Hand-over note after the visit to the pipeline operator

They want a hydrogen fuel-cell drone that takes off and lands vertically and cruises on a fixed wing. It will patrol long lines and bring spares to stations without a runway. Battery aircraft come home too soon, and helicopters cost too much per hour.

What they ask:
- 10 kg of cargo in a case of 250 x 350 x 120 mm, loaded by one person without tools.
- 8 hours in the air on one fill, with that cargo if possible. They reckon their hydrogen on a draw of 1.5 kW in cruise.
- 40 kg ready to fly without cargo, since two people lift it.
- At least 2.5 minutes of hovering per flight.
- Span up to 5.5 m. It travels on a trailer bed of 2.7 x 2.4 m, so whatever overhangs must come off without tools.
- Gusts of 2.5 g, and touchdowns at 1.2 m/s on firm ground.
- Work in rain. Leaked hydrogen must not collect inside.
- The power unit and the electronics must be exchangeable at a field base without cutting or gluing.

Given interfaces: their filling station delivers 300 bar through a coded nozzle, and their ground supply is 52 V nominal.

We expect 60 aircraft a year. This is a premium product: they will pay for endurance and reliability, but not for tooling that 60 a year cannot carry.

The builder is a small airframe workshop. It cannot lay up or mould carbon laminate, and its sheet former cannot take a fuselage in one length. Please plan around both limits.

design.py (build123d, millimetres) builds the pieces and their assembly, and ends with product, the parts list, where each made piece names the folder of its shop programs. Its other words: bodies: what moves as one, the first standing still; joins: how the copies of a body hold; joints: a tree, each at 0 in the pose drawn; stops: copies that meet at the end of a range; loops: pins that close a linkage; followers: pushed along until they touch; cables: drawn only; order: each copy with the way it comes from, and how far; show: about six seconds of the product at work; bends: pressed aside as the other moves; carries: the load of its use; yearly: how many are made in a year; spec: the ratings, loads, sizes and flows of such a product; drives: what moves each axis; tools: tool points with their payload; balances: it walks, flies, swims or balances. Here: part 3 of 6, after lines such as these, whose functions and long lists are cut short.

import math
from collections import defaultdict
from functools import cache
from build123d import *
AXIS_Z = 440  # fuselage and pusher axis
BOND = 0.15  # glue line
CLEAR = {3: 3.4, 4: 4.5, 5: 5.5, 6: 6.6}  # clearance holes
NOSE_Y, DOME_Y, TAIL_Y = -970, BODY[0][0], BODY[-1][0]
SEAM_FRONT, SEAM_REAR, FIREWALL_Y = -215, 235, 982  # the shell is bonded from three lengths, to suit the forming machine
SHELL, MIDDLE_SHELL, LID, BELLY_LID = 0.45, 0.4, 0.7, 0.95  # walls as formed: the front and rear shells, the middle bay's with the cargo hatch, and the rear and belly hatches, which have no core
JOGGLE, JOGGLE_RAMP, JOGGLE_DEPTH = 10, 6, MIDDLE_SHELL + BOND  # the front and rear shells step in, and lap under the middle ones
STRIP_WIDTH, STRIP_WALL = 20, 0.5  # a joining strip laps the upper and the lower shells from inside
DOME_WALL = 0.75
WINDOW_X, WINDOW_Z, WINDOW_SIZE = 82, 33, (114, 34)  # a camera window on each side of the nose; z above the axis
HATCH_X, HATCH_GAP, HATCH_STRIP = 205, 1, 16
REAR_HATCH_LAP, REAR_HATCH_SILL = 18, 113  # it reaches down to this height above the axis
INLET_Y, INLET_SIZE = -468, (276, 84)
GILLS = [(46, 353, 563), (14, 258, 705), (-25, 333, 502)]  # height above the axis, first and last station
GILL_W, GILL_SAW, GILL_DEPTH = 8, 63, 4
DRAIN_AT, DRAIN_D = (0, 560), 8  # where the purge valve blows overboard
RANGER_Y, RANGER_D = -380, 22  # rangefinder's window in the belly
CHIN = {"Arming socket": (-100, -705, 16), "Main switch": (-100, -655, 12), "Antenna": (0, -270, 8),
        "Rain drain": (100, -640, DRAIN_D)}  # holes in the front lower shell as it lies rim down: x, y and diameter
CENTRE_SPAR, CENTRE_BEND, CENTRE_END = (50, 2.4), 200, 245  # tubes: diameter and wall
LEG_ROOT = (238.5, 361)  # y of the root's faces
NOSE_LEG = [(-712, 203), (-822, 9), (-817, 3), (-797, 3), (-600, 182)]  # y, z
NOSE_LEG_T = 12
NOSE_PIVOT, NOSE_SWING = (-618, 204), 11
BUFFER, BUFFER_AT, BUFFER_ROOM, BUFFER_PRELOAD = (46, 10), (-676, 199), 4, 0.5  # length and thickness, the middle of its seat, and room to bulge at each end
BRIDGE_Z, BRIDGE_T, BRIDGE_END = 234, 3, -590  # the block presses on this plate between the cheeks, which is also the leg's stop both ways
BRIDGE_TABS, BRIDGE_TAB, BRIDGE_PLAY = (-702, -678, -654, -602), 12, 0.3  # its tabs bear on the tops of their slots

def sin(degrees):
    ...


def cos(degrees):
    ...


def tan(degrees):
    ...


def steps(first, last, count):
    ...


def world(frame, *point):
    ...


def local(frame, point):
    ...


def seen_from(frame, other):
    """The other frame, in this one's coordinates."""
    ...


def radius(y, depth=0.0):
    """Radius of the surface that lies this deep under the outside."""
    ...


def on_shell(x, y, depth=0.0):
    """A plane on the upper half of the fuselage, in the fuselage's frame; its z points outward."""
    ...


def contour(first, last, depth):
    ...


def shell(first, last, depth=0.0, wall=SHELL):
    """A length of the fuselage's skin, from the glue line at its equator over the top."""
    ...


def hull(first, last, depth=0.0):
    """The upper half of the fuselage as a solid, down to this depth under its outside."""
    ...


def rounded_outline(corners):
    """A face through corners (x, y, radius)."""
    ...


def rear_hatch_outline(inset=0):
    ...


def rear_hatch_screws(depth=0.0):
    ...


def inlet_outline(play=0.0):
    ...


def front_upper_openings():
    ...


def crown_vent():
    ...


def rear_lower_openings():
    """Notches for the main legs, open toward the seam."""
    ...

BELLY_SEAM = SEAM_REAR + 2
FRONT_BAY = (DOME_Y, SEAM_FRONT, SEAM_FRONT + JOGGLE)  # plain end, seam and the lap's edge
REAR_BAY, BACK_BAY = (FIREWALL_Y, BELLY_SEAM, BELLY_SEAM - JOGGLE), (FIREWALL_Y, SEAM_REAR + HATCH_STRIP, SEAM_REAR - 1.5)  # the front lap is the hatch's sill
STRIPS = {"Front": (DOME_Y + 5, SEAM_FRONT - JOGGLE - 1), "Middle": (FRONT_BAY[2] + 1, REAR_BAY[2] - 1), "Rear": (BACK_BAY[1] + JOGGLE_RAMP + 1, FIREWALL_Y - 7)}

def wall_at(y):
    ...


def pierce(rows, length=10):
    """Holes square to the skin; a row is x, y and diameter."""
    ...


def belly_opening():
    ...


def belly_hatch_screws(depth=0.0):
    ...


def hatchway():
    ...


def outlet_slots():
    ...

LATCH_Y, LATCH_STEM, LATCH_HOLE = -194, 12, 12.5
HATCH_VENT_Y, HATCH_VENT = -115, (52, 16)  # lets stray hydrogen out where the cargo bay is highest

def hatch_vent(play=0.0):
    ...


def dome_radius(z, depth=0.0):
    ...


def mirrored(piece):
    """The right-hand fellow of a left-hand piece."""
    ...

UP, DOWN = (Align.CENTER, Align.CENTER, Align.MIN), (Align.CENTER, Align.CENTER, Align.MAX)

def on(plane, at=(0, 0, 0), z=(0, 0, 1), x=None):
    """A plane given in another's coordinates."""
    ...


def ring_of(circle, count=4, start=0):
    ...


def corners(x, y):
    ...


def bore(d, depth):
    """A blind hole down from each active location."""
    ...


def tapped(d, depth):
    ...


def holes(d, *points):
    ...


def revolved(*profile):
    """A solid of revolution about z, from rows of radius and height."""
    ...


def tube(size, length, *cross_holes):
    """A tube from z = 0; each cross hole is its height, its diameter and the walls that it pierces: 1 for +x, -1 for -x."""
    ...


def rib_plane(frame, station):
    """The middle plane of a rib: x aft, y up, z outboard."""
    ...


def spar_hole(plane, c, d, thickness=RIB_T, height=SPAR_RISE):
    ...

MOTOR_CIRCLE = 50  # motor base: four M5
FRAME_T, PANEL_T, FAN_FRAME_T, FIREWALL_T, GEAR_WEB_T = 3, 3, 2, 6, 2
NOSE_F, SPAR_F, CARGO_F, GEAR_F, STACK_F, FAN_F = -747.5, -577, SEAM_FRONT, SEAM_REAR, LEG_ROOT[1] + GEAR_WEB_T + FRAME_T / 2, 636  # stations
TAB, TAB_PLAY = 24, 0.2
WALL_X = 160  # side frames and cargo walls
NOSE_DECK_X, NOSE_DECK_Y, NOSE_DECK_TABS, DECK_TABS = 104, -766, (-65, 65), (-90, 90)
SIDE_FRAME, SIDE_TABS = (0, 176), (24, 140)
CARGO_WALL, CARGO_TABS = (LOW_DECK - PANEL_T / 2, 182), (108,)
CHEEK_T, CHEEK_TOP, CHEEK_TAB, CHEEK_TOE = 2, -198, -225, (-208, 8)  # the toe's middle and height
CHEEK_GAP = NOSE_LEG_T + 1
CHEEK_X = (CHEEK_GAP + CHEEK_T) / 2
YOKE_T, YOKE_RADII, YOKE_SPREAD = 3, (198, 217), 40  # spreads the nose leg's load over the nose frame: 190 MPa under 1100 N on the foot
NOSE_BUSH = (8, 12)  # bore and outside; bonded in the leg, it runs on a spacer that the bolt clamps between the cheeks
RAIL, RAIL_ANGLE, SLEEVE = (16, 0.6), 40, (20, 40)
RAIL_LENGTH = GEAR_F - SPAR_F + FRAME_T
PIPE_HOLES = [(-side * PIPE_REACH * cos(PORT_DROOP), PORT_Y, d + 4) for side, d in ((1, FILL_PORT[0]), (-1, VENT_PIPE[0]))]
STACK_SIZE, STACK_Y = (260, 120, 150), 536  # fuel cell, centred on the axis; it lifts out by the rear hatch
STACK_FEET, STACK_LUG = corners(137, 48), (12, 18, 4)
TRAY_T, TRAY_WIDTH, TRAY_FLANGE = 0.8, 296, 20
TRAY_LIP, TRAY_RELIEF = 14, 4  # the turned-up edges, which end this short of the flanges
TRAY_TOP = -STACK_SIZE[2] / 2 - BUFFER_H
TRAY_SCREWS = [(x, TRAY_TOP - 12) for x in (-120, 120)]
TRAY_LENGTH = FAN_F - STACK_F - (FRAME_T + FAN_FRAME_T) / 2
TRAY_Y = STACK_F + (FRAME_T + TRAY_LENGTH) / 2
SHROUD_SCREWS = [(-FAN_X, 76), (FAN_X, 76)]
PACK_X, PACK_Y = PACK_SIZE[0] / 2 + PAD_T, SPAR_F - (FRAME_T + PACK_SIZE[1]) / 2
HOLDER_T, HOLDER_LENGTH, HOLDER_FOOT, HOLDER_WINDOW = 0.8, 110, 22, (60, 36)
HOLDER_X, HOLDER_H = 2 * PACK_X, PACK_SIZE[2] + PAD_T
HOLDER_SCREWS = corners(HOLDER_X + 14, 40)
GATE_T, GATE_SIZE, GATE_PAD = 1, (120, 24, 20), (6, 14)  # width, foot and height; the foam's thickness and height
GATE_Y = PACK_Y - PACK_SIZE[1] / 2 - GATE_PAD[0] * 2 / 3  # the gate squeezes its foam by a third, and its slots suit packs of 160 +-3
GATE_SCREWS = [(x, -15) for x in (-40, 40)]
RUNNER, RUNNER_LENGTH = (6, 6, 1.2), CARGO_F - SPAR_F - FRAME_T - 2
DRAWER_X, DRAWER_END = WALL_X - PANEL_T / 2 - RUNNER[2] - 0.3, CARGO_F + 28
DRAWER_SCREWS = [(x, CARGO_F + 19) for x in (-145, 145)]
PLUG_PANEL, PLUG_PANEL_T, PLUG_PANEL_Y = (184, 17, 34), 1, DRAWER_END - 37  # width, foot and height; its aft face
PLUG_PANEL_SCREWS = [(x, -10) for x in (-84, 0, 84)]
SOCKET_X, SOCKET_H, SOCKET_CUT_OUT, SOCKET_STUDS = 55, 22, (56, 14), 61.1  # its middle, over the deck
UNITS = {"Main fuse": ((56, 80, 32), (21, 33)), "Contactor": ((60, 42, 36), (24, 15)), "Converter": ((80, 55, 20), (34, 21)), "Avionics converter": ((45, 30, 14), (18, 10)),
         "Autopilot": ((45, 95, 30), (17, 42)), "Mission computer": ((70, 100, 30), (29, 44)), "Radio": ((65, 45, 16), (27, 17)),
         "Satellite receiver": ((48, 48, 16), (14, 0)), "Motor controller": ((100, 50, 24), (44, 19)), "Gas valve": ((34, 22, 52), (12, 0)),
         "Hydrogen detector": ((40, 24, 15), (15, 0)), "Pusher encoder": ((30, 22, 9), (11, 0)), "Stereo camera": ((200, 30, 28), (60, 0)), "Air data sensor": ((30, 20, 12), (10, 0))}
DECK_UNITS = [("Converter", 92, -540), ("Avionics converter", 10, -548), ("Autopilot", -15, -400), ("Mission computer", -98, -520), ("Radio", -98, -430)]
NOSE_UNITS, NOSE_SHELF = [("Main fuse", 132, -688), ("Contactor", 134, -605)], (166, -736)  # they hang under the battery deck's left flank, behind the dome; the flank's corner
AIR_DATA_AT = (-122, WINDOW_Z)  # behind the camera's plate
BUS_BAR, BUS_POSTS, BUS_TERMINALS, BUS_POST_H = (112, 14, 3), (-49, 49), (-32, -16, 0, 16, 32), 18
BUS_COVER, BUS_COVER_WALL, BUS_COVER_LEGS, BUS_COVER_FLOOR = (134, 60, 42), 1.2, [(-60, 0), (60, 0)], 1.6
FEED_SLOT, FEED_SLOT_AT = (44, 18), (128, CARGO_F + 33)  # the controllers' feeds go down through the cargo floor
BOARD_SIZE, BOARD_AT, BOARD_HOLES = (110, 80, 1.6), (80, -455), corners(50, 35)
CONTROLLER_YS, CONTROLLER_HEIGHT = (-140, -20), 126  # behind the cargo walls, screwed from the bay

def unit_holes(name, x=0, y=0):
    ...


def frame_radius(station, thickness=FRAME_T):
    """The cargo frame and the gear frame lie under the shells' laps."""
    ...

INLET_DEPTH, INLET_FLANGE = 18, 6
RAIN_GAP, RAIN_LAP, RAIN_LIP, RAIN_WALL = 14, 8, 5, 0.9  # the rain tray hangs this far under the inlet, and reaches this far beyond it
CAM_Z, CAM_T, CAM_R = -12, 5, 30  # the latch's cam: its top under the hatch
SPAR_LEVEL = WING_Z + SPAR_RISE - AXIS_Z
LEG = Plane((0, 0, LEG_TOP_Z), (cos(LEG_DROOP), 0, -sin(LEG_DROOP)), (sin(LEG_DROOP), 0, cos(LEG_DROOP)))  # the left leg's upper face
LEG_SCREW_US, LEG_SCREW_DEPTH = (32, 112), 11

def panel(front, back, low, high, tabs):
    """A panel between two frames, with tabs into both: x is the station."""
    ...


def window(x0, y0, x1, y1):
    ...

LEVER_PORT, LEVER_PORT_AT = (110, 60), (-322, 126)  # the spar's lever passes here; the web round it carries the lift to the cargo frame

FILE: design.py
@cache
def make_side_frame():
    with BuildPart() as part:
        with BuildSketch():
            add(panel(SPAR_F, CARGO_F, *SIDE_FRAME, SIDE_TABS))
            spar_hole(rib_plane(Plane.XY, WALL_X), 0, CENTRE_SPAR[0], height=SPAR_LEVEL)
            for ends in ((-558, 86, -492, 156), (-558, 16, -462, 72), (-446, 16, -350, 72), (-334, 16, -234, 72)):
                window(*ends)
            with Locations(LEVER_PORT_AT):
                SlotOverall(*LEVER_PORT, mode=Mode.SUBTRACT)
        extrude(amount=PANEL_T / 2, both=True)
    return part.part


CORD_AT, CORD_HOLE = (-32, 172), 4  # where the hatch's check cord is tied to a cargo wall


@cache
def make_cargo_wall():
    with BuildPart() as part:
        with BuildSketch():
            add(panel(CARGO_F, GEAR_F, *CARGO_WALL, CARGO_TABS))
            holes(CLEAR[3], *[(y + a, CONTROLLER_HEIGHT + b) for y in CONTROLLER_YS for a, b in corners(*UNITS["Motor controller"][1])])
            for first, last in (*[(y - 34, y + 34) for y in CONTROLLER_YS], (42, 122), (138, 218)):
                window(first, 108, last, 160)
            holes(CORD_HOLE, CORD_AT)
        extrude(amount=PANEL_T / 2, both=True)
    return part.part


ARCH_FS, ARCH_DEPTHS, ARCH_CORD_X = (-176, 110), (9, 16), 150  # the two arches under the cargo hatch


def cord_eye(side):
    return side * ARCH_CORD_X, math.sqrt((frame_radius(ARCH_FS[1]) - ARCH_DEPTHS[1] / 2) ** 2 - ARCH_CORD_X ** 2)


def arch(station, depth):
    with BuildSketch() as sketch:
        Circle(frame_radius(station))
        Circle(frame_radius(station) - depth, mode=Mode.SUBTRACT)
        Rectangle(2 * (HATCH_X - 5), 400, align=(Align.CENTER, Align.MIN), mode=Mode.INTERSECT)
    return sketch.sketch


def make_front_arch():
    """Its two feet stand on the cargo walls when the hatch is shut."""
    with BuildPart() as part:
        with BuildSketch():
            with Locations((-WALL_X, CARGO_WALL[1]), (WALL_X, CARGO_WALL[1])):
                Rectangle(ARCH_DEPTHS[0], 100, align=(Align.CENTER, Align.MIN))
            Circle(frame_radius(ARCH_FS[0]) - 1, mode=Mode.INTERSECT)
            add(arch(ARCH_FS[0], ARCH_DEPTHS[0]))
        extrude(amount=FRAME_T / 2, both=True)
    return part.part


def make_rear_arch():
    with BuildPart() as part:
        with BuildSketch():
            add(arch(ARCH_FS[1], ARCH_DEPTHS[1]))
            holes(CORD_HOLE, cord_eye(1), cord_eye(-1))
            holes(6, (0, frame_radius(ARCH_FS[1]) - ARCH_DEPTHS[1] / 2))  # stray hydrogen passes forward to the hatch's vent
        extrude(amount=FRAME_T / 2, both=True)
    return part.part


def deck(front, back, half_width, tabs):
    """The same, lying flat in the product's x and y."""
    return Rot(0, 0, 90) * panel(front, back, -half_width, half_width, tabs)


DECK_X = WALL_X - PANEL_T / 2


def make_cargo_floor():
    with BuildPart() as part:
        with BuildSketch():
            add(deck(CARGO_F, GEAR_F, DECK_X, DECK_TABS))
            with Locations(*[(x, (CARGO_F + GEAR_F) / 2 + y) for x, y in corners(130, 110)]):  # for the cargo's straps
                SlotOverall(32, 6, rotation=90, mode=Mode.SUBTRACT)
            with Locations(*[(side * FEED_SLOT_AT[0], FEED_SLOT_AT[1]) for side in (1, -1)]):
                RectangleRounded(*FEED_SLOT, 6, mode=Mode.SUBTRACT)
            holes(40, *[(x, y) for x in steps(-93, 93, 3) for y in steps(CARGO_F + 76, GEAR_F - 40, 5)])
        extrude(amount=PANEL_T / 2, both=True)
    return part.part


def shelf(end, half_width, tabs):
    """A deck that has its tabs in the spar frame, and reaches fore or aft to a plain end."""
    way = math.copysign(1, end - SPAR_F)
    with BuildSketch() as sketch:
        with Locations((0, (SPAR_F + way * FRAME_T / 2 + end) / 2)):
            Rectangle(2 * half_width, abs(end - SPAR_F) - FRAME_T / 2)
        with Locations(*[(x, SPAR_F + way * 0.2) for x in tabs]):
            Rectangle(TAB, FRAME_T)
    return sketch.sketch


def make_battery_deck():
    with BuildPart() as part:
        with BuildSketch():
            add(shelf(NOSE_DECK_Y, NOSE_DECK_X, NOSE_DECK_TABS))
            with Locations((0, NOSE_SHELF[1])):
                Rectangle(NOSE_SHELF[0], SPAR_F - FRAME_T / 2 - NOSE_SHELF[1], align=Align.MIN)
            holes(CLEAR[3], *[(x + a, y - b) for name, x, y in NOSE_UNITS for a, b in unit_holes(name)])
            holes(CLEAR[4], *[(x, PACK_Y + y) for x, y in HOLDER_SCREWS], *[(x, GATE_Y + y) for x, y in GATE_SCREWS])
            holes(52, *[(x, PACK_Y + y) for x, y in corners(PACK_X, 36)])
        extrude(amount=PANEL_T / 2, both=True)
    return part.part

def make_avionics_deck():
    with BuildPart() as part:
        with BuildSketch():
            add(shelf(DRAWER_END, DRAWER_X, DECK_TABS))
            holes(CLEAR[3], *[hole for unit in DECK_UNITS for hole in unit_holes(*unit)], *[(BOARD_AT[0] + x, BOARD_AT[1] + y) for x, y in BOARD_HOLES])
            holes(CLEAR[4], *[(x, PLUG_PANEL_Y + y) for x, y in PLUG_PANEL_SCREWS], *DRAWER_SCREWS)
            for ends in ((-140, -394, -50, -254), (-36, -340, 140, -254), (20, -404, 140, -354), (39, -484, 121, -426), (-52, -522, 20, -460), (-60, -216, 60, -198)):  # air passes; the last is the grip
                window(*ends)
            for name, x, y in DECK_UNITS:
                if min(reach := [half - 6 for half in UNITS[name][1]]) > 8:
                    window(x - reach[0], y - reach[1], x + reach[0], y + reach[1])
        extrude(amount=PANEL_T / 2, both=True)
    return part.part


SOCKET_STUD_AT = [(way * SOCKET_STUDS / 2, 0) for way in (-1, 1)]


def socket_cut_outs():
    """Across, and up from the deck."""
    with BuildSketch() as sketch:
        with Locations((-SOCKET_X, SOCKET_H), (SOCKET_X, SOCKET_H)):
            RectangleRounded(*SOCKET_CUT_OUT, 1)
            with Locations(*SOCKET_STUD_AT):
                Circle(3.2 / 2)
    return sketch.sketch


def make_plug_panel():
    """Its upright's aft face lies on y = 0."""
    (width, foot, height), middle = PLUG_PANEL, PLUG_PANEL_T / 2
    with BuildPart() as part:
        with BuildSketch(Plane.YZ):
            add(bent_section(PLUG_PANEL_T, (-foot, middle), (-middle, middle), (-middle, height)))
        extrude(amount=width / 2, both=True)
        extrude(Plane.XZ * socket_cut_outs(), amount=2 * PLUG_PANEL_T, both=True, mode=Mode.SUBTRACT)
        with Locations(*PLUG_PANEL_SCREWS):
            Hole(CLEAR[4] / 2)
    return part.part


@cache
def make_deck_runner():
    """A channel, open toward +y."""
    with BuildPart() as part:
        with BuildSketch():
            Rectangle(*RUNNER[:2], align=(Align.CENTER, Align.MIN))
            with Locations((0, RUNNER[2])):
                Rectangle(RUNNER[0] - 2 * RUNNER[2], RUNNER[1], align=(Align.CENTER, Align.MIN), mode=Mode.SUBTRACT)
        extrude(amount=RUNNER_LENGTH / 2, both=True)
    return part.part


def make_bus_cover():
    """A shield over both bars, on two hollow legs: z aft from the toe plate, y down. Its top is shut, and the leads leave at its sides."""
    width, height, depth = BUS_COVER
    with BuildPart() as part:
        with BuildSketch(Plane.XY.offset(depth)):
            Rectangle(width, height)
        extrude(amount=-BUS_COVER_WALL)
        with Locations((0, (BUS_COVER_WALL - height) / 2)):
            Box(width, BUS_COVER_WALL, depth, align=UP)
        with Locations(*BUS_COVER_LEGS):
            Cylinder(11 / 2, depth, align=UP)
        with Locations(*[(x, y, depth) for x, y in BUS_COVER_LEGS]):
            CounterBoreHole(CLEAR[4] / 2, 8.4 / 2, depth - BUS_COVER_FLOOR)
    return part.part


@cache
def make_nose_leg_cheek():
    stations = steps(NOSE_F + FRAME_T / 2, SPAR_F - FRAME_T / 2, 2)
    keel = [(y, -math.sqrt(radius(y, SHELL + BOND) ** 2 - (CHEEK_X + CHEEK_T / 2) ** 2)) for y in stations]
    with BuildPart() as part:
        with BuildSketch():
            with BuildLine():
                ThreePointArc(*keel)
                Polyline(keel[-1], (stations[-1], CHEEK_TOP), (stations[0], CHEEK_TOP), keel[0])
            make_face()
            with Locations((SPAR_F - 0.2, CHEEK_TAB)):
                Rectangle(FRAME_T, TAB)
            with Locations((stations[0], CHEEK_TOE[0])):
                Rectangle(2 * (FRAME_T + YOKE_T), CHEEK_TOE[1])
            holes(6.2, (NOSE_PIVOT[0], NOSE_PIVOT[1] - AXIS_Z))
            with Locations(*[(y, BRIDGE_Z + BRIDGE_T - AXIS_Z) for y in BRIDGE_TABS]):
                Rectangle(BRIDGE_TAB + BRIDGE_PLAY, BRIDGE_T + BRIDGE_PLAY, align=(Align.CENTER, Align.MAX), mode=Mode.SUBTRACT)
            holes(20, (-639, -226), (-596, -224), (-596, -249))
        extrude(amount=CHEEK_T / 2, both=True)
    return part.part


def make_nose_leg_bridge():
    with BuildPart() as part:
        with BuildSketch():
            with Locations((0, NOSE_LEG[0][0])):
                Rectangle(CHEEK_GAP, BRIDGE_END - NOSE_LEG[0][0], align=(Align.CENTER, Align.MIN))
            with Locations(*[(0, y) for y in BRIDGE_TABS]):
                Rectangle(CHEEK_GAP + 2 * CHEEK_T, BRIDGE_TAB)
        extrude(amount=BRIDGE_T)
    return part.part


@cache
def make_tank_rail():
    return tube(RAIL, RAIL_LENGTH)


def bent_section(thickness, *points):
    """Sheet along a middle line, bent at an inside radius of one thickness."""
    with BuildSketch() as sketch:
        with BuildLine() as line:
            FilletPolyline(*points, radius=1.5 * thickness)
        trace(line.wire().edges(), line_width=thickness)
    return sketch.sketch


def tray_cut_outs():
    with BuildSketch() as sketch:
        with Locations(*[(x, y + STACK_Y - TRAY_Y) for x, y in STACK_FEET]):
            Circle(CLEAR[4] / 2)
        RectangleRounded(TRAY_WIDTH - 52, TRAY_LENGTH - 28, 20)
    return sketch.sketch


def make_power_tray():
    """Its top lies on z = 0; the flanges at its ends hang down."""
    end, edge, level = (TRAY_LENGTH - TRAY_T) / 2, (TRAY_WIDTH - TRAY_T) / 2, -TRAY_T / 2
    with BuildPart() as part:
        with BuildSketch(Plane.YZ):
            add(bent_section(TRAY_T, (-end, -TRAY_FLANGE), (-end, level), (end, level), (end, -TRAY_FLANGE)))
        extrude(amount=TRAY_WIDTH / 2 - TRAY_RELIEF, both=True)
        with BuildSketch(Plane.XZ):
            add(bent_section(TRAY_T, (-edge, TRAY_LIP), (-edge, level), (edge, level), (edge, TRAY_LIP)))
        extrude(amount=TRAY_LENGTH / 2 - TRAY_RELIEF, both=True)
        extrude(tray_cut_outs(), amount=TRAY_T + 1, both=True, mode=Mode.SUBTRACT)
        with Locations(*[Plane((x, 0, z - TRAY_TOP), z_dir=(0, 1, 0)) for x, z in TRAY_SCREWS]):
            Hole(CLEAR[4] / 2)
    return part.part


def holder_windows():
    with BuildSketch() as sketch:
        with Locations((-PACK_X, 0), (PACK_X, 0)):
            RectangleRounded(48, 76, 10)
    return sketch.sketch


def make_battery_holder():
    wall, roof = HOLDER_X + HOLDER_T / 2, HOLDER_H + HOLDER_T / 2
    half = [(HOLDER_X + HOLDER_FOOT, HOLDER_T / 2), (wall, HOLDER_T / 2), (wall, roof)]
    with BuildPart() as part:
        with BuildSketch(Plane.XZ):
            add(bent_section(HOLDER_T, *half, *[(-x, z) for x, z in reversed(half)]))
        extrude(amount=HOLDER_LENGTH / 2, both=True)
        with Locations(*HOLDER_SCREWS):
            Hole(CLEAR[4] / 2)
        extrude(holder_windows(), amount=100, mode=Mode.SUBTRACT)
        with BuildSketch(Plane.YZ):
            with Locations((0, HOLDER_H / 2)):
                RectangleRounded(*HOLDER_WINDOW, 10)
        extrude(amount=2 * HOLDER_X, both=True, mode=Mode.SUBTRACT)
    return part.part


def gate_slots(shift=0.0):
    with BuildSketch() as sketch:
        with Locations(*[(x, y + shift) for x, y in GATE_SCREWS]):
            SlotCenterToCenter(6, CLEAR[4], rotation=90)
    return sketch.sketch


def make_battery_gate():
    """Its upright's back lies on y = 0."""
    width, foot, height = GATE_SIZE
    with BuildPart() as part:
        with BuildSketch(Plane.YZ):
            add(bent_section(GATE_T, (-foot, GATE_T / 2), (-GATE_T / 2, GATE_T / 2), (-GATE_T / 2, height)))
        extrude(amount=width / 2, both=True)
        extrude(gate_slots(), amount=2 * GATE_T, mode=Mode.SUBTRACT)
    return part.part


CELLS_Y = STACK_Y + STACK_SIZE[1] / 2 - 5  # the cells' rear face
SHROUD_SIZE, SHROUD_MOUTH, SHROUD_WALL, SHROUD_LIP, GASKET = (256, 136), (226, 124), 1.2, 5, (6, 3)
SHROUD_LENGTH = FAN_F - FAN_FRAME_T / 2 - CELLS_Y - GASKET[1] * 0.62  # its lip squeezes the gasket by 38 %


def make_fan_shroud():
    with BuildPart() as part:
        with BuildSketch():
            RectangleRounded(SHROUD_SIZE[0] + 8, SHROUD_SIZE[1] + 8, 8)
        extrude(amount=1.2)
        with Locations(*SHROUD_SCREWS):
            Box(14, 12, 3, align=UP)
            Cylinder(4, 12, align=UP)
            with Locations((0, 0, 12)):
                bore(2.3, 12)
        for mode, sections in ((Mode.ADD, ((0, 0), (1, 0))), (Mode.SUBTRACT, ((0, SHROUD_WALL), (0.86, SHROUD_WALL), (0.98, SHROUD_LIP), (1, SHROUD_LIP)))):
            for share, inset in sections:
                with BuildSketch(Plane.XY.offset(share * SHROUD_LENGTH)):
                    RectangleRounded(*[base + share * (mouth - base) - 2 * inset for base, mouth in zip(SHROUD_SIZE, SHROUD_MOUTH)], 6 - inset)
            loft(ruled=True, mode=mode)
    return part.part


@cache
def make_bus_bar():
    with BuildPart() as part:
        with BuildSketch():
            RectangleRounded(*BUS_BAR[:2], 3)
            holes(CLEAR[4], *[(x, 0) for x in BUS_POSTS])
            holes(CLEAR[5], *[(x, 0) for x in BUS_TERMINALS])
        extrude(amount=BUS_BAR[2] / 2, both=True)
    return part.part


def make_power_board():
    with BuildPart() as part:
        with BuildSketch():
            RectangleRounded(*BOARD_SIZE[:2], 3)
            holes(3.2, *BOARD_HOLES)
        extrude(amount=BOARD_SIZE[2])
    return part.part


CAMERA_Z = 108  # rear face of the camera's plate, from the dome's rim


def make_camera_plate():
    with BuildPart() as part:
        with BuildSketch():
            Circle(dome_radius(CAMERA_Z + FRAME_T, DOME_WALL + BOND))
            with Locations((0, WINDOW_Z)):
                Rectangle(400, 50, mode=Mode.INTERSECT)
            holes(CLEAR[3], *unit_holes("Stereo camera", 0, WINDOW_Z), *unit_holes("Air data sensor", *AIR_DATA_AT))
            holes(20, (0, WINDOW_Z))
            holes(28, *[(side * x, WINDOW_Z) for side in (1, -1) for x in (34, 86)])
        extrude(amount=FRAME_T / 2, both=True)
    return part.part


# ================================================================ Legs

LEG_PLAN = [(20, LEG_ROOT[0]), (172, LEG_ROOT[0]), (800, 461), (800, 505), (172, LEG_ROOT[1]), (20, LEG_ROOT[1])]  # along the leg, and y
LEG_DEPTHS = (34, 11.5)  # at the root and the tip: the underside is one plane
LEG_SLOPE = math.degrees(math.atan((LEG_DEPTHS[0] - LEG_DEPTHS[1]) / (LEG_PLAN[2][0] - LEG_PLAN[0][0])))
# A bonded cover closes the pockets to a box. It sags 11 under its 185 N, and leaves the pusher 10 clear of the floor
LEG_SKIN, LEG_WALL, LEG_RIB, LEG_COVER_T, LEG_BOND = 1, (1.8, 1.3), 1.5, 0.3, 0.1  # the walls thin toward the foot
LEG_POCKETS = [(LEG_PLAN[0][0] + 2, 172), (174, 774)]
LEG_BOSS, LEG_THREAD = (14, 19, 17), 15  # round each screw: width, length and depth
FOOT_U, FOOT_SCREW_PITCH, FOOT_FLOOR = 784, 20, 12
FOOT_SIZES, FOOT_H, FOOT_R, FOOT_WALL = ((30, 54), (20, 36)), 50, 7, 3  # under the leg, and this far down


def under_leg(u, y=0.0, gap=0.0):
    """A plane this far under the leg's underside, in the leg's frame; z points down."""
    depth = LEG_DEPTHS[0] - (u - LEG_PLAN[0][0]) * tan(LEG_SLOPE)
    return Plane((u, y, -depth), (cos(LEG_SLOPE), 0, sin(LEG_SLOPE)), (sin(LEG_SLOPE), 0, -cos(LEG_SLOPE))).offset(gap)


def leg_edges(u):
    share = (u - LEG_PLAN[1][0]) / (LEG_PLAN[2][0] - LEG_PLAN[1][0])
    return [LEG_PLAN[root][1] + share * (LEG_PLAN[tip][1] - LEG_PLAN[root][1]) for root, tip in ((1, 2), (4, 3))]


FOOT_Y = round(sum(leg_edges(FOOT_U)) / 2)
FOOT_SCREWS = [under_leg(FOOT_U, FOOT_Y + way * FOOT_SCREW_PITCH / 2) for way in (-1, 1)]


def leg_outline():
    return rounded_outline([(*corner, r) for corner, r in zip(LEG_PLAN, (3, 40, 8, 8, 40, 3))])


def leg_pockets(bosses=True):
    """Ahead of the middle rib and behind it, in the root and in the blade."""
    (first, knee), blade = LEG_POCKETS
    with BuildSketch() as sketch:
        for edge, way in ((0, 1), (1, -1)):
            def lane(u, wall, r=8.5):
                return u, leg_edges(max(u, LEG_PLAN[1][0]))[edge] + way * wall, r

            def rib(u):
                return u, sum(leg_edges(max(u, LEG_PLAN[1][0]))) / 2 - way * LEG_RIB / 2, 8.5

            (inner, outer), (width, length, _) = LEG_SCREW_US, LEG_BOSS
            notches = [lane(first, length), lane(inner + width / 2, length, 3), lane(inner + 16, LEG_WALL[0]), lane(outer - 16, LEG_WALL[0]),
                       lane(outer - width / 2, length, 3), lane(outer + width / 2, length, 3), lane(outer + 16, LEG_WALL[0])]
            add(rounded_outline([*(notches if bosses else [lane(first, LEG_WALL[0])]), lane(knee, LEG_WALL[0]), rib(knee), rib(first)][::way]))
            if bosses:
                add(rounded_outline([*map(lane, blade, LEG_WALL), *map(rib, blade[::-1])][::way]))
    return sketch.sketch


@cache
def make_left_leg():
    with BuildPart() as part:
        extrude(leg_outline(), amount=LEG_DEPTHS[0] + 1, dir=(0, 0, -1))
        split(bisect_by=under_leg(0), keep=Keep.BOTTOM)
        for depth, bosses in ((LEG_SKIN, True), (LEG_BOSS[2], False)):
            extrude(Pos(0, 0, -depth) * leg_pockets(bosses), amount=LEG_DEPTHS[0], dir=(0, 0, -1), mode=Mode.SUBTRACT)
        with Locations(*[Plane((u, y, -LEG_SCREW_DEPTH), z_dir=(0, way, 0)) for u in LEG_SCREW_US for y, way in zip(LEG_ROOT, (-1, 1))]):
            tapped(6, LEG_THREAD)
        with Locations(*FOOT_SCREWS):
            Hole(4 / 2)
    return part.part


@cache
def make_leg_cover():
    """It lies in the underside's plane, from the foot's axis."""
    with BuildPart() as part:
        with BuildSketch():
            with Locations((-FOOT_U, -FOOT_Y)):
                add(leg_outline())
            holes(CLEAR[4], *[(0, way * FOOT_SCREW_PITCH / 2) for way in (-1, 1)])
        extrude(amount=LEG_COVER_T / 2, both=True)
    return part.part


def make_right_leg():
    return mirrored(make_left_leg())


# Two thin caps round the blade's edges off to a streamlined strut; the same two serve both legs
LEG_CAP_US, LEG_CAP_WALL, LEG_CAP_LAP, LEG_CAP_DRAFT = (224, 764), 0.4, 5, 1.5
LEG_CAPS = {"nose": [(0.87, 0.5), (0.5, 0.87), (0, 1)], "tail": [(0.82, 0.8), (0.38, 1.7), (0, 2)]}  # width and reach, in halves of the blade's depth


def leg_cap_ends(cap):
    """The middle of the blade's edge at the cap's two ends, in the leg's frame."""
    return [Vector(u, leg_edges(u)[cap == "tail"], under_leg(u, gap=LEG_BOND + LEG_COVER_T).origin.Z / 2) for u in LEG_CAP_US]


def leg_cap_plane(cap):
    root, tip = leg_cap_ends(cap)
    return Plane(root, tip - root, (tip - root).cross(Vector(0, 0, -1 if cap == "tail" else 1)))


def leg_cap_solid(cap, wall, beyond=0.0):
    """All that a cap encloses, this far out from its inside, and this far past its ends and its rim; x along the edge, z away from it."""
    root, tip = leg_cap_ends(cap)
    length, sections = (tip - root).length, []
    for x in (-beyond, length + beyond):
        half, lap = BOND - root.Z - (tip.Z - root.Z) * x / length, LEG_CAP_LAP + beyond
        flank = [(half + wall, 0), *[(y * (half + wall), z * half + wall * math.sqrt(1 - y * y)) for y, z in LEG_CAPS[cap]]]
        crest = Edge.make_spline([(x, y, z) for y, z in flank + [(-y, z) for y, z in flank[-2::-1]]], tangents=[(0, 0, 1), (0, 0, -1)])
        rim = half + wall + lap * tan(LEG_CAP_DRAFT)
        sections.append(Wire([crest, *Wire.make_polygon([crest @ 1, (x, -rim, -lap), (x, rim, -lap), crest @ 0], close=False).edges()]))
    return Solid.make_loft(sections, ruled=True)


@cache
def make_leg_cap(cap):
    with BuildPart() as part:
        add(leg_cap_solid(cap, LEG_CAP_WALL))
        add(leg_cap_solid(cap, 0, 1), mode=Mode.SUBTRACT)
    return part.part


FOOT = Plane(LEG.location * under_leg(FOOT_U, FOOT_Y, LEG_BOND + LEG_COVER_T).location)


def foot_taper(base, inset):
    with BuildPart() as part:
        for z in (base, FOOT_H):
            with BuildSketch(Plane.XY.offset(z)):
                RectangleRounded(*[top + (sole - top) * z / FOOT_H - 2 * inset for top, sole in zip(*FOOT_SIZES)], FOOT_R - inset)
        loft()
    return part.part


@cache
def make_foot():
    with BuildPart() as part:
        add(foot_taper(0, 0))
        add(foot_taper(FOOT_FLOOR, FOOT_WALL), mode=Mode.SUBTRACT)
        split(bisect_by=seen_from(FOOT, Plane.XY))
        with Locations(*[(0, way * FOOT_SCREW_PITCH / 2, FOOT_FLOOR) for way in (-1, 1)]):
            bore(CLEAR[4], FOOT_FLOOR)
    return part.part


def nose_leg_outline():
    """Its top is a roof: the rear slope lies on the bridge in flight, the front one when the buffer is spent."""
    ridge = NOSE_PIVOT[0] - (BRIDGE_Z - NOSE_PIVOT[1]) * tan(NOSE_SWING / 2)

    def roof(y, r=2):
        return y, BRIDGE_Z - max(0, ridge - y) * tan(NOSE_SWING), r

    back, front = (BUFFER_AT[0] + way * (BUFFER[0] / 2 + BUFFER_ROOM) for way in (1, -1))
    return rounded_outline([*[(y, z, r) for (y, z), r in zip(NOSE_LEG, (15, 3, 3, 8, 10))], (BRIDGE_END, NOSE_PIVOT[1], 10), roof(BRIDGE_END), roof(ridge, 60),
                            roof(back), (back, BUFFER_AT[1], 3), (front, BUFFER_AT[1], 3), roof(front), roof(NOSE_LEG[0][0])])


def make_nose_leg():
    with BuildPart() as part:
        with BuildSketch():
            add(nose_leg_outline())
            holes(NOSE_BUSH[1] + 0.1, NOSE_PIVOT)
        extrude(amount=NOSE_LEG_T / 2, both=True)
    return part.part


def make_nose_leg_buffer():
    """At its free height, from its seat."""
    with BuildPart() as part:
        with BuildSketch():
            RectangleRounded(BUFFER[0], BRIDGE_Z - BUFFER_AT[1] + BUFFER_PRELOAD, 1, align=(Align.CENTER, Align.MIN))
        extrude(amount=BUFFER[1] / 2, both=True)
    return part.part


SHOE_SOLE, SHOE_CHEEK, SHOE_H = NOSE_LEG[2][1], 1.5, 15  # keeps the nose leg's end grain off the ground


def make_nose_shoe():
    with BuildPart() as part:
        with BuildSketch():
            add(Face(nose_leg_outline().face().outer_wire().offset_2d(SHOE_SOLE)))
            Rectangle(2000, 2 * SHOE_H, mode=Mode.INTERSECT)
        extrude(amount=NOSE_LEG_T / 2 + SHOE_CHEEK, both=True)
        extrude(Face(nose_leg_outline().face().outer_wire().offset_2d(BOND)), amount=NOSE_LEG_T / 2 + BOND, both=True, mode=Mode.SUBTRACT)
    return part.part


# ================================================================ Fittings of the shell

CONE_WALL, CONE_MOUTH = 1.2, 52
LUG_H, LUG_LEAN, LUG_WIDTH, LUG_SEAT = 12, 22, 12, 0.3  # the lugs that dome and tail cone are screwed to
CONE_SCREW_Y, CONE_SCREW_ANGLES = FIREWALL_Y + 12.7, (45, 135, 225, 315)
INSERT = (5, 6)  # heat-set insert M4


def cone_screw(angle, depth=0.0):
    """A plane on the tail cone at one of its screws, in the fuselage's frame."""
    return Plane(Rot(0, 90 - angle, 0) * on_shell(0, CONE_SCREW_Y, depth).location)


def make_tail_cone():
    with BuildPart() as part:
        with BuildSketch():
            with BuildLine():
                outside, inside = Spline(contour(FIREWALL_Y + 0.3, TAIL_Y, 0)), Spline(contour(FIREWALL_Y + 0.3, TAIL_Y - 12, CONE_WALL))
                Line(outside @ 0, inside @ 0)
                Polyline(outside @ 1, (CONE_MOUTH / 2 + 6, TAIL_Y), (CONE_MOUTH / 2 + 6, TAIL_Y - 2), inside @ 1)
            make_face()
        revolve(axis=Axis.Y)
        with Locations(*[cone_screw(angle) for angle in CONE_SCREW_ANGLES]):
            Cylinder(CLEAR[4] / 2, 10, mode=Mode.SUBTRACT)
    return part.part


LUG_FACE = Plane((0, 0, LUG_H), (-sin(LUG_LEAN), 0, cos(LUG_LEAN)), (cos(LUG_LEAN), 0, sin(LUG_LEAN)))


@cache
def make_cover_lug():
    """z from the frame's face, x outward."""
    tip, heel = world(LUG_FACE, 6, 0), world(LUG_FACE, -8, 0)
    with BuildPart() as part:
        with BuildSketch(Plane.XZ):
            Polygon((-13, 0), (heel.X, 0), (heel.X, heel.Z), (tip.X, tip.Z), (-13, tip.Z - 4), align=None)
        extrude(amount=LUG_WIDTH / 2, both=True)
        with Locations(LUG_FACE):
            bore(INSERT[0], INSERT[1] + 3)
    return part.part


INLET = on(on_shell(0, INLET_Y), x=(0, 1, 0))
SLAT_PITCH, SLAT_T, SLAT_H = 14, 2.2, 10


def make_air_inlet():
    """A slatted well, flush with the back, with a flange under the shell."""
    reach = (INLET_Y - INLET_SIZE[0] / 2 - 20, INLET_Y + INLET_SIZE[0] / 2 + 20)
    with BuildPart() as flange:
        add(shell(*reach, SHELL + BOND, 1.6))
        extrude(inlet_outline(-INLET_FLANGE), amount=400, mode=Mode.INTERSECT)
    with BuildPart() as rim:
        add(shell(*reach, 0, 2 * INLET_DEPTH))
        extrude(inlet_outline(0.25), amount=400, mode=Mode.INTERSECT)
        add(flange.part)
        extrude(inlet_outline(2), amount=400, mode=Mode.SUBTRACT)
    with BuildPart() as slats:
        with BuildSketch(Plane.XZ):
            with Locations(*[(k * SLAT_PITCH, -INLET_DEPTH) for k in range(-9, 10)]):
                Polygon((0, -1), (SLAT_T, -1), (SLAT_T, 1), (SLAT_T - 5, SLAT_H - 1), (SLAT_T - 5, SLAT_H), (-5, SLAT_H), (-5, SLAT_H - 1), (0, 1), align=None)
        extrude(amount=INLET_SIZE[1], both=True)
        extrude(INLET.location.inverse() * inlet_outline(1.2), amount=400, dir=local(INLET, INLET.origin + Vector(0, 0, 1)), mode=Mode.INTERSECT)
    with BuildPart() as part:
        add(INLET.location.inverse() * rim.part)
        add(slats.part)
        split(bisect_by=Plane.XY.offset(-INLET_DEPTH))
    return part.part


RAIN_FLOOR, RAIN_POSTS, RAIN_SPOUT = -INLET_DEPTH - RAIN_GAP, corners(70, INLET_SIZE[1] / 2 - 1), (-INLET_SIZE[0] / 2 - RAIN_LAP, 0, 3)


def make_rain_tray():
    """Catches what falls through the inlet, and drains at its front end; the air turns out over its lip"""
    size = [length + 2 * RAIN_LAP for length in INLET_SIZE]
    with BuildPart() as part:
        with BuildSketch(Plane.XY.offset(-RAIN_WALL)):
            SlotOverall(*size)
        extrude(amount=RAIN_WALL + RAIN_LIP)
        with BuildSketch():
            SlotOverall(*[length - 2 * RAIN_WALL for length in size])
        extrude(amount=RAIN_LIP, mode=Mode.SUBTRACT)
        with Locations(*RAIN_POSTS):
            Box(12, 3, RAIN_GAP - BOND, align=UP)
        with Locations((RAIN_SPOUT[0] + RAIN_WALL, 0, -RAIN_WALL)):
            Box(8, 9, RAIN_SPOUT[2] + 5.4, align=(Align.MAX, Align.CENTER, Align.MIN))
        with Locations(Plane(RAIN_SPOUT, z_dir=(1, 0, 0))):
            Cylinder(6 / 2, 20, mode=Mode.SUBTRACT)
    return part.part


# The cargo hatch's hinge
KNUCKLE = on_shell(0, SEAM_REAR, -4.5)
HATCH_OPEN, HATCH_SLIDE = 110, 12  # it is laid in this far aft, and its cam slides into the cargo frame
LEAF_SIZE, LEAF_TOP, KNUCKLE_R, KNUCKLE_PIN = (50, 26), -1.9, 3.6, 3


def hinge_leaf(way, knuckles, pin):
    """The leaf behind (1) or ahead of (-1) the pin; knuckles are given by middle and width."""
    with BuildPart() as part:
        with Locations((0, way * (LEAF_SIZE[1] + KNUCKLE_R + 0.6) / 2, LEAF_TOP)):
            Box(LEAF_SIZE[0], LEAF_SIZE[1] - KNUCKLE_R - 0.6, 6, align=DOWN)
        for x, width in knuckles:
            with BuildSketch(Plane.YZ.offset(x)):
                Circle(KNUCKLE_R)
                Polygon(*[(0, -KNUCKLE_R), (way * 6, -KNUCKLE_R), (way * 6, LEAF_TOP), (0, KNUCKLE_R - 1)][::way], align=None)
                if way < 0:
                    with Locations(Rot(0, 0, HATCH_OPEN) * Pos(0, LEAF_TOP)):  # the stop, which lands on the other leaf
                        Rectangle(9, 3.5, align=Align.MIN)
                Circle(pin / 2, mode=Mode.SUBTRACT)
            extrude(amount=width / 2, both=True)
        add(KNUCKLE.location.inverse() * hull(SEAM_REAR - 60, SEAM_REAR + 60, -BOND), mode=Mode.SUBTRACT)
    return part.part


def make_fixed_hinge_leaf():
    return hinge_leaf(1, [(-19, 12), (19, 12)], KNUCKLE_PIN)


def make_hatch_hinge_leaf():
    return hinge_leaf(-1, [(0, 25.4)], KNUCKLE_PIN + 0.3)


LATCH = on_shell(0, LATCH_Y)
HANDLE_SIZE, HANDLE_Z, LATCH_SQUARE, LATCH_NECK = (85, 14, 7), 1.6, 8, -MIDDLE_SHELL - 0.4
CAM_HUB, CAM_WIDTH, LATCH_TURN = 8, 14, 90  # it turns a quarter between two stops, and a sprung ball clicks into a notch at each
LATCH_PLATE, LATCH_PLATE_AT = (2 * CAM_HUB + 13, 2 * CAM_HUB + 7), (-2, 1)
PLUNGER, PLUNGER_BALL, PLUNGER_STROKE, DETENT_Z, DETENT_LIFT = (5, 6), 3, 0.9, -6, 0.6
DETENT = Plane((-CAM_HUB + DETENT_LIFT - PLUNGER_STROKE, 0, DETENT_Z), z_dir=(1, 0, 0))  # the plunger's nose


def make_latch_handle():
    with BuildPart() as part:
        with BuildSketch(Plane.XY.offset(HANDLE_Z)):
            SlotOverall(*HANDLE_SIZE[:2])
            Circle(9)
        extrude(amount=HANDLE_SIZE[2])
        chamfer(part.faces().sort_by(Axis.Z)[-1].edges(), 1)
        with Locations((0, 0, HANDLE_Z)):
            Cylinder(LATCH_STEM / 2, HANDLE_Z - LATCH_NECK, align=DOWN)
            Box(LATCH_SQUARE, LATCH_SQUARE, HANDLE_Z - CAM_Z, align=DOWN)
        with Locations(Plane((0, 0, CAM_Z), z_dir=(0, 0, -1))):
            bore(2.3, 11)
    return part.part


def make_latch_cam():
    with BuildPart() as part:
        with BuildSketch(Plane.XY.offset(CAM_Z)):
            with Locations((0, (CAM_WIDTH / 2 - CAM_R) / 2)):
                SlotOverall(CAM_R + CAM_WIDTH / 2, CAM_WIDTH, rotation=90)
        extrude(amount=-CAM_T)
        with Locations((0, 0, LATCH_NECK)):
            Cylinder(CAM_HUB, LATCH_NECK - CAM_Z + CAM_T, align=DOWN)
            Box(LATCH_SQUARE + 0.3, LATCH_SQUARE + 0.3, LATCH_NECK - CAM_Z, align=DOWN, mode=Mode.SUBTRACT)
        with BuildSketch(Plane.XY.offset(LATCH_NECK)):
            apex = CAM_HUB - DETENT_LIFT + PLUNGER_BALL / 2 * (1 - math.sqrt(2))
            for angle in (180, 180 - LATCH_TURN):
                with Locations((apex * cos(angle), apex * sin(angle))):
                    Rectangle(4, 4, rotation=angle - 45, align=Align.MIN)
        extrude(amount=CAM_Z + 2 - LATCH_NECK, mode=Mode.SUBTRACT)
        Hole(CLEAR[3] / 2)
    return part.part


def make_latch_plate():
    """Glued under the hatch, it bears the cam's hub and holds the plunger and the two stops"""
    with BuildPart() as part:
        with Locations(LATCH_PLATE_AT):
            Box(*LATCH_PLATE, -CAM_Z - 1.5, align=DOWN)
        for corner, size in (((-CAM_WIDTH / 2 - 6, -CAM_HUB - 2.5), (6, 5.5)), ((5, CAM_WIDTH / 2), (7.5, 5.5))):
            with Locations(corner):
                Box(*size, -CAM_Z + CAM_T - 1, align=(Align.MIN, Align.MIN, Align.MAX))
        Hole(CAM_HUB + 0.3)
        with Locations(on(DETENT, (0, 0, 1), (0, 0, 1))):
            bore(PLUNGER[0] + 0.2, 12)
        add(LATCH.location.inverse() * hull(LATCH_Y - 60, LATCH_Y + 60, MIDDLE_SHELL + BOND), mode=Mode.INTERSECT)
    return part.part


HATCH_VENT_AT = on_shell(0, HATCH_VENT_Y)
VENT_HOOD_X, VENT_HOOD_YS, VENT_HOOD_H, VENT_SILL = 30, (-15, 19), 8.5, 3  # half width, ends, height and the sill's height
VENT_LANE_X, VENT_LANE = 14.5, (27, 4)  # two lanes beside a middle web: their middle, width and height


def make_vent_hood():
    """Bonded over the cargo hatch's vent, it opens aft; a sill behind the hole keeps out the water that runs on the skin."""
    x, (front, back) = VENT_HOOD_X, VENT_HOOD_YS
    with BuildPart() as part:
        with BuildSketch(Plane.XY.offset(-4)):
            add(rounded_outline([(x, front, 6), (x, back, 0), (-x, back, 0), (-x, front, 6)]))
        extrude(amount=VENT_HOOD_H + 4)
        with Locations((-VENT_LANE_X, front + 5, VENT_SILL), (VENT_LANE_X, front + 5, VENT_SILL)):
            Box(VENT_LANE[0], 2 * back, VENT_LANE[1], align=(Align.CENTER, Align.MIN, Align.MIN), mode=Mode.SUBTRACT)
        with Locations((-VENT_LANE_X, 0, 0), (VENT_LANE_X, 0, 0)):
            Box(VENT_LANE[0] - 4, HATCH_VENT[1], 2 * VENT_SILL + 1, mode=Mode.SUBTRACT)
        add(HATCH_VENT_AT.location.inverse() * hull(HATCH_VENT_Y - 60, HATCH_VENT_Y + 60, -BOND), mode=Mode.SUBTRACT)
    return part.part


# ================================================================ Cores of the shells
# Rigid foam, bonded inside each shell with epoxy, keeps its skin from buckling between the frames

SHELL_CORE, CORE_PLAY = 4, 0.5
DEEP_CORE = 8  # where a landing's load runs past the spar ports, the hatchway, the belly opening and the legs' notches
DEEP_BAYS = [("Front upper shell", "front"), ("Middle upper shell", "middle"), ("Belly shell", "middle"), ("Rear lower shell", "gear")]
NUT_RELIEF, FITTING_RELIEF, SWITCH_RELIEF, PORT_RELIEF = 22, 5, 32, 5  # across at a nut plate, round a fitting's hole, across at the switch, and round a spar port
FILL_CORNER = (-200, 224, 12)  # where the fill port's bracket stands nearest to the belly: x, y and width


def between(front, back, front_t=FRAME_T, back_t=FRAME_T):
    return front + front_t / 2 + CORE_PLAY, back - back_t / 2 - CORE_PLAY

CORE_BAYS = {"nose": between(NOSE_F, SPAR_F), "front": between(SPAR_F, SEAM_FRONT - JOGGLE_RAMP, back_t=0), "middle": STRIPS["Middle"],
             "crown": between(BACK_BAY[1] + JOGGLE_RAMP, STACK_F, 0), "gear": between(BELLY_SEAM + JOGGLE_RAMP, STACK_F, 0),
             "rear": between(STACK_F, FAN_F, back_t=FAN_FRAME_T), "tail": between(FAN_F, FIREWALL_Y - FIREWALL_T, FAN_FRAME_T, 0),
             "latch": between(FRONT_BAY[2], ARCH_FS[0], 0), "arches": between(*ARCH_FS), "hinge": between(ARCH_FS[1], GEAR_F - HATCH_SLIDE)}
CORE_BEVELS = {"nose": (NOSE_F,), "front": (SPAR_F,), "gear": (STACK_F,), "rear": (FAN_F, FAN_FRAME_T)}  # a lower shell slides on over this frame, so its core is bevelled there
SHELL_CORES = {  # shell, bay, which of that bay's cores along the shell's x, and grams
    "Upper nose": ("Front upper shell", "nose", 0, 16), "Upper front": ("Front upper shell", "front", 0, 62),
    "Left chin": ("Front lower shell", "nose", 0, 8), "Right chin": ("Front lower shell", "nose", 1, 8), "Lower front": ("Front lower shell", "front", 0, 39),
    "Right shoulder": ("Middle upper shell", "middle", 0, 24), "Left shoulder": ("Middle upper shell", "middle", 1, 24), "Belly": ("Belly shell", "middle", 0, 76),
    "Front hatch": ("Cargo hatch", "latch", 0, 1.5), "Middle hatch": ("Cargo hatch", "arches", 0, 16), "Aft hatch": ("Cargo hatch", "hinge", 0, 6),
    "Crown": ("Rear upper shell", "crown", 0, 11), "Upper rear": ("Rear upper shell", "rear", 0, 15), "Upper tail": ("Rear upper shell", "tail", 0, 13),
    "Left flank": ("Rear lower shell", "gear", 0, 5), "Keel": ("Rear lower shell", "gear", 1, 5), "Right flank": ("Rear lower shell", "gear", 2, 5),
    "Lower rear": ("Rear lower shell", "rear", 0, 23), "Lower tail": ("Rear lower shell", "tail", 0, 16)}


def core_thickness(skin_, bay):
    return DEEP_CORE if (skin_, bay) in DEEP_BAYS else SHELL_CORE


def core_openings(skin_):
    """What a shell's cores leave free, in plan."""
    with BuildSketch() as sketch:
        if skin_ == "Front upper shell":
            offset(front_upper_openings(), PORT_RELIEF)
            add(inlet_outline(-INLET_FLANGE - CORE_PLAY))
        elif skin_ == "Front lower shell":
            with Locations((0, (NOSE_F + SPAR_F) / 2)):
                Rectangle(CHEEK_GAP + 2 * (CHEEK_T + CORE_PLAY), SPAR_F - NOSE_F)
        elif skin_ == "Middle upper shell":
            add(hatchway())
        elif skin_ == "Belly shell":
            add(belly_opening())
        elif skin_ == "Cargo hatch":
            Rectangle(1000, 1000)
            Rectangle(2 * (HATCH_X - SHELL_CORE), 1000, mode=Mode.SUBTRACT)
            with Locations((LATCH_PLATE_AT[0], LATCH_Y + LATCH_PLATE_AT[1])):
                Rectangle(*[size + 4 * CORE_PLAY for size in LATCH_PLATE])
            add(hatch_vent(CORE_PLAY))
        elif skin_ == "Rear upper shell":
            add([rear_hatch_outline(REAR_HATCH_LAP), crown_vent()])
        else:
            add([outlet_slots(), rear_lower_openings()])
    return sketch.sketch


def core_reliefs(skin_):
    """Round the fittings in a shell: x, y and diameter."""
    fittings = {"Front lower shell": [(0, RANGER_Y, RANGER_D), *CHIN.values()], "Belly shell": [*PIPE_HOLES, FILL_CORNER], "Rear lower shell": [(*DRAIN_AT, DRAIN_D)]}
    nut_plates = {"Belly shell": belly_hatch_screws(), "Rear upper shell": rear_hatch_screws()}
    return [*[(*row[:2], SWITCH_RELIEF if row == CHIN["Main switch"] else row[2] + 2 * FITTING_RELIEF) for row in fittings.get(skin_, [])],
            *[(plane.origin.X, plane.origin.Y, NUT_RELIEF) for plane in nut_plates.get(skin_, [])]]


@cache
def bay_cores(skin_, bay):
    """Scored sheet, as it lies in one bay of a shell, above the joining strips."""
    side, thickness = {"Rear upper shell": 1, "Rear lower shell": -1}.get(skin_, 0), core_thickness(skin_, bay)
    with BuildPart() as part:
        add(shell(*CORE_BAYS[bay], wall_at(CORE_BAYS[bay][0]) + BOND, thickness))
        split(bisect_by=Plane.XY.offset(STRIP_WIDTH / 2 + CORE_PLAY))
        extrude(core_openings(skin_), amount=400, dir=(0, 0, 1), mode=Mode.SUBTRACT)
        pierce(core_reliefs(skin_), 4 * thickness)
        for height, first, last in GILLS:
            if height * side > 0:
                with Locations((0, (first + last) / 2, abs(height))):
                    Box(1000, last - first, GILL_W, mode=Mode.SUBTRACT)
        if "lower" in skin_ and bay in CORE_BEVELS:
            with Locations(Plane.XZ.rotated((0, 90, 0))):
                Cylinder(frame_radius(*CORE_BEVELS[bay]) + BOND, 2 * TAIL_Y, mode=Mode.SUBTRACT)
    return part.solids().sort_by(Axis.X)


def make_shell_core(name):
    skin_, bay, k, _ = SHELL_CORES[name]
    with BuildPart() as part:
        add(bay_cores(skin_, bay)[k])
    return part.part


# ================================================================ Bought parts

HEADS = {"ISO4762": {3: (5.5, 3, 2.5), 4: (7, 4, 3), 5: (8.5, 5, 4), 6: (10, 6, 5)},  # diameter, height, key
         "ISO7380": {3: (5.7, 1.65, 2), 4: (7.6, 2.2, 2.5), 5: (9.5, 2.75, 3), 6: (10.5, 3.3, 4)},
         "TAPPING": {2.9: (5.5, 2.4, 1.5), 4.8: (9.1, 4, 3)}}
NUTS = {3: (5.5, 4), 4: (7, 5), 5: (8, 6.2), 6: (10, 7)}  # across the flats, height
WASHERS = {5: (5.3, 10, 1), 6: (6.4, 12, 1.6)}
FILL_NUT = (18, 6)


@cache
def make_screw(kind, d, length):
    head, height, key = HEADS[kind][d]
    crown = [(head / 2, 0.9 * height), (0.45 * head, height)] if kind == "ISO4762" else [(head / 2, 0.15 * height), (0.42 * head, 0.55 * height), (0.28 * head, height)]
    with BuildPart() as part:
        add(revolved((0, -length), (0.38 * d, -length), (d / 2, 0.12 * d - length), (d / 2, 0), (head / 2, 0), *crown, (0, height)))
        with BuildSketch(Plane.XY.offset(height)):
            RegularPolygon(key / 2, 6, major_radius=False)
        extrude(amount=-0.55 * height, mode=Mode.SUBTRACT)
    return part.part


@cache
def make_lock_nut(d):
    flats, height = NUTS[d]
    with BuildPart() as part:
        with BuildSketch():
            RegularPolygon(flats / 2, 6, major_radius=False)
        extrude(amount=0.74 * height)
        Cylinder(0.46 * flats, height, align=UP)
        Hole(d / 2)
    return part.part


@cache
def make_jam_nut(d=3, flats=NUTS[3][0], height=1.5):
    with BuildPart() as part:
        with BuildSketch():
            RegularPolygon(flats / 2, 6, major_radius=False)
            holes(d, (0, 0))
        extrude(amount=height)
    return part.part


@cache
def make_ring(inside, outside, height):
    """Washers, spacers, sleeves and inserts."""
    return tube((outside, (outside - inside) / 2), height)


@cache
def make_insert():
    with BuildPart() as part:
        Cylinder(INSERT[0] / 2, INSERT[1], align=DOWN)
        Hole(4 / 2)
    return part.part


@cache
def make_pin(d, length, hollow=0):
    return revolved((hollow / 2, 0), (0.4 * d, 0), (d / 2, 0.1 * d), (d / 2, length - 0.1 * d), (0.4 * d, length), (hollow / 2, length))


def make_o_ring():
    with BuildPart() as part:
        Torus((LATCH_STEM + 2) / 2, 2 / 2)
    return part.part


@cache
def make_nut_plate():
    return revolved((2, 0), (7, 0), (7, -1), (3.8, -1.4), (3.4, -6), (2, -6))


# Outrunners: z runs from the mounting face to the propeller's seat. Stator diameter, stack height, bell diameter
LIFT_MOTOR, PUSHER_MOTOR = (100, 20, 114), (84, 26, 96)
MOTOR_BASE, MOTOR_SHAFT, MOTOR_BEARING, BEARING_ZS = (64, 11), 12, (28, 8), (8, 40)
STACK_MIDDLE, TEETH, POLES = 33, 24, 28


@cache
def stator_core(motor):
    d, height, _ = motor
    with BuildPart() as part:
        with BuildSketch(Plane.XY.offset(STACK_MIDDLE)):
            Circle(d / 2)
            Circle(d / 2 - 2, mode=Mode.SUBTRACT)
            with Locations(Rot(0, 0, 180 / TEETH)):
                with PolarLocations(d / 2, TEETH):
                    Rectangle(6, 2, mode=Mode.SUBTRACT)
            with PolarLocations(d / 2 - 10, TEETH):
                Rectangle(18, d / 25)
            Circle(d / 2 - 16)
        extrude(amount=height / 2, both=True)
    return part.part


@cache
def make_motor_stator(motor):
    with BuildPart() as part:
        Cylinder(MOTOR_BASE[0] / 2, MOTOR_BASE[1], align=UP)
        Cylinder(MOTOR_BEARING[0] / 2 + 4, BEARING_ZS[1] + MOTOR_BEARING[1], align=UP)
        add(stator_core(motor))
        Hole(MOTOR_BEARING[0] / 2 - 1.5)
        with Locations((0, 0, BEARING_ZS[0] + MOTOR_BEARING[1])):
            bore(MOTOR_BEARING[0], 20)
        with Locations((0, 0, BEARING_ZS[1] + MOTOR_BEARING[1])):
            bore(*MOTOR_BEARING)
        with Locations(*[Plane((x, y, 0), z_dir=(0, 0, -1)) for x, y in ring_of(MOTOR_CIRCLE, start=45)]):
            bore(5, 10)
    return part.part


@cache
def make_motor_winding(motor):
    d, height, _ = motor
    with BuildPart() as part:
        with BuildSketch(Plane.XY.offset(STACK_MIDDLE)):
            Circle(d / 2 - 2.2)
            Circle(d / 2 - 15.8, mode=Mode.SUBTRACT)
            with Locations(Rot(0, 0, 180 / TEETH)):
                with PolarLocations(d / 2 - 6, TEETH):
                    Rectangle(14, 1, mode=Mode.SUBTRACT)
        extrude(amount=height / 2 + 4, both=True)
        add(stator_core(motor), mode=Mode.SUBTRACT)
    return part.part


@cache
def make_motor_bearing():
    """6001, with its seals."""
    bore_r, r, width = MOTOR_SHAFT / 2 + 0.02, MOTOR_BEARING[0] / 2, MOTOR_BEARING[1]
    side = [(bore_r, 0), (8.6, 0), (8.6, 0.5), (12, 0.5), (12, 0), (r, 0)]
    return revolved(*side, *[(x, width - z) for x, z in reversed(side)])
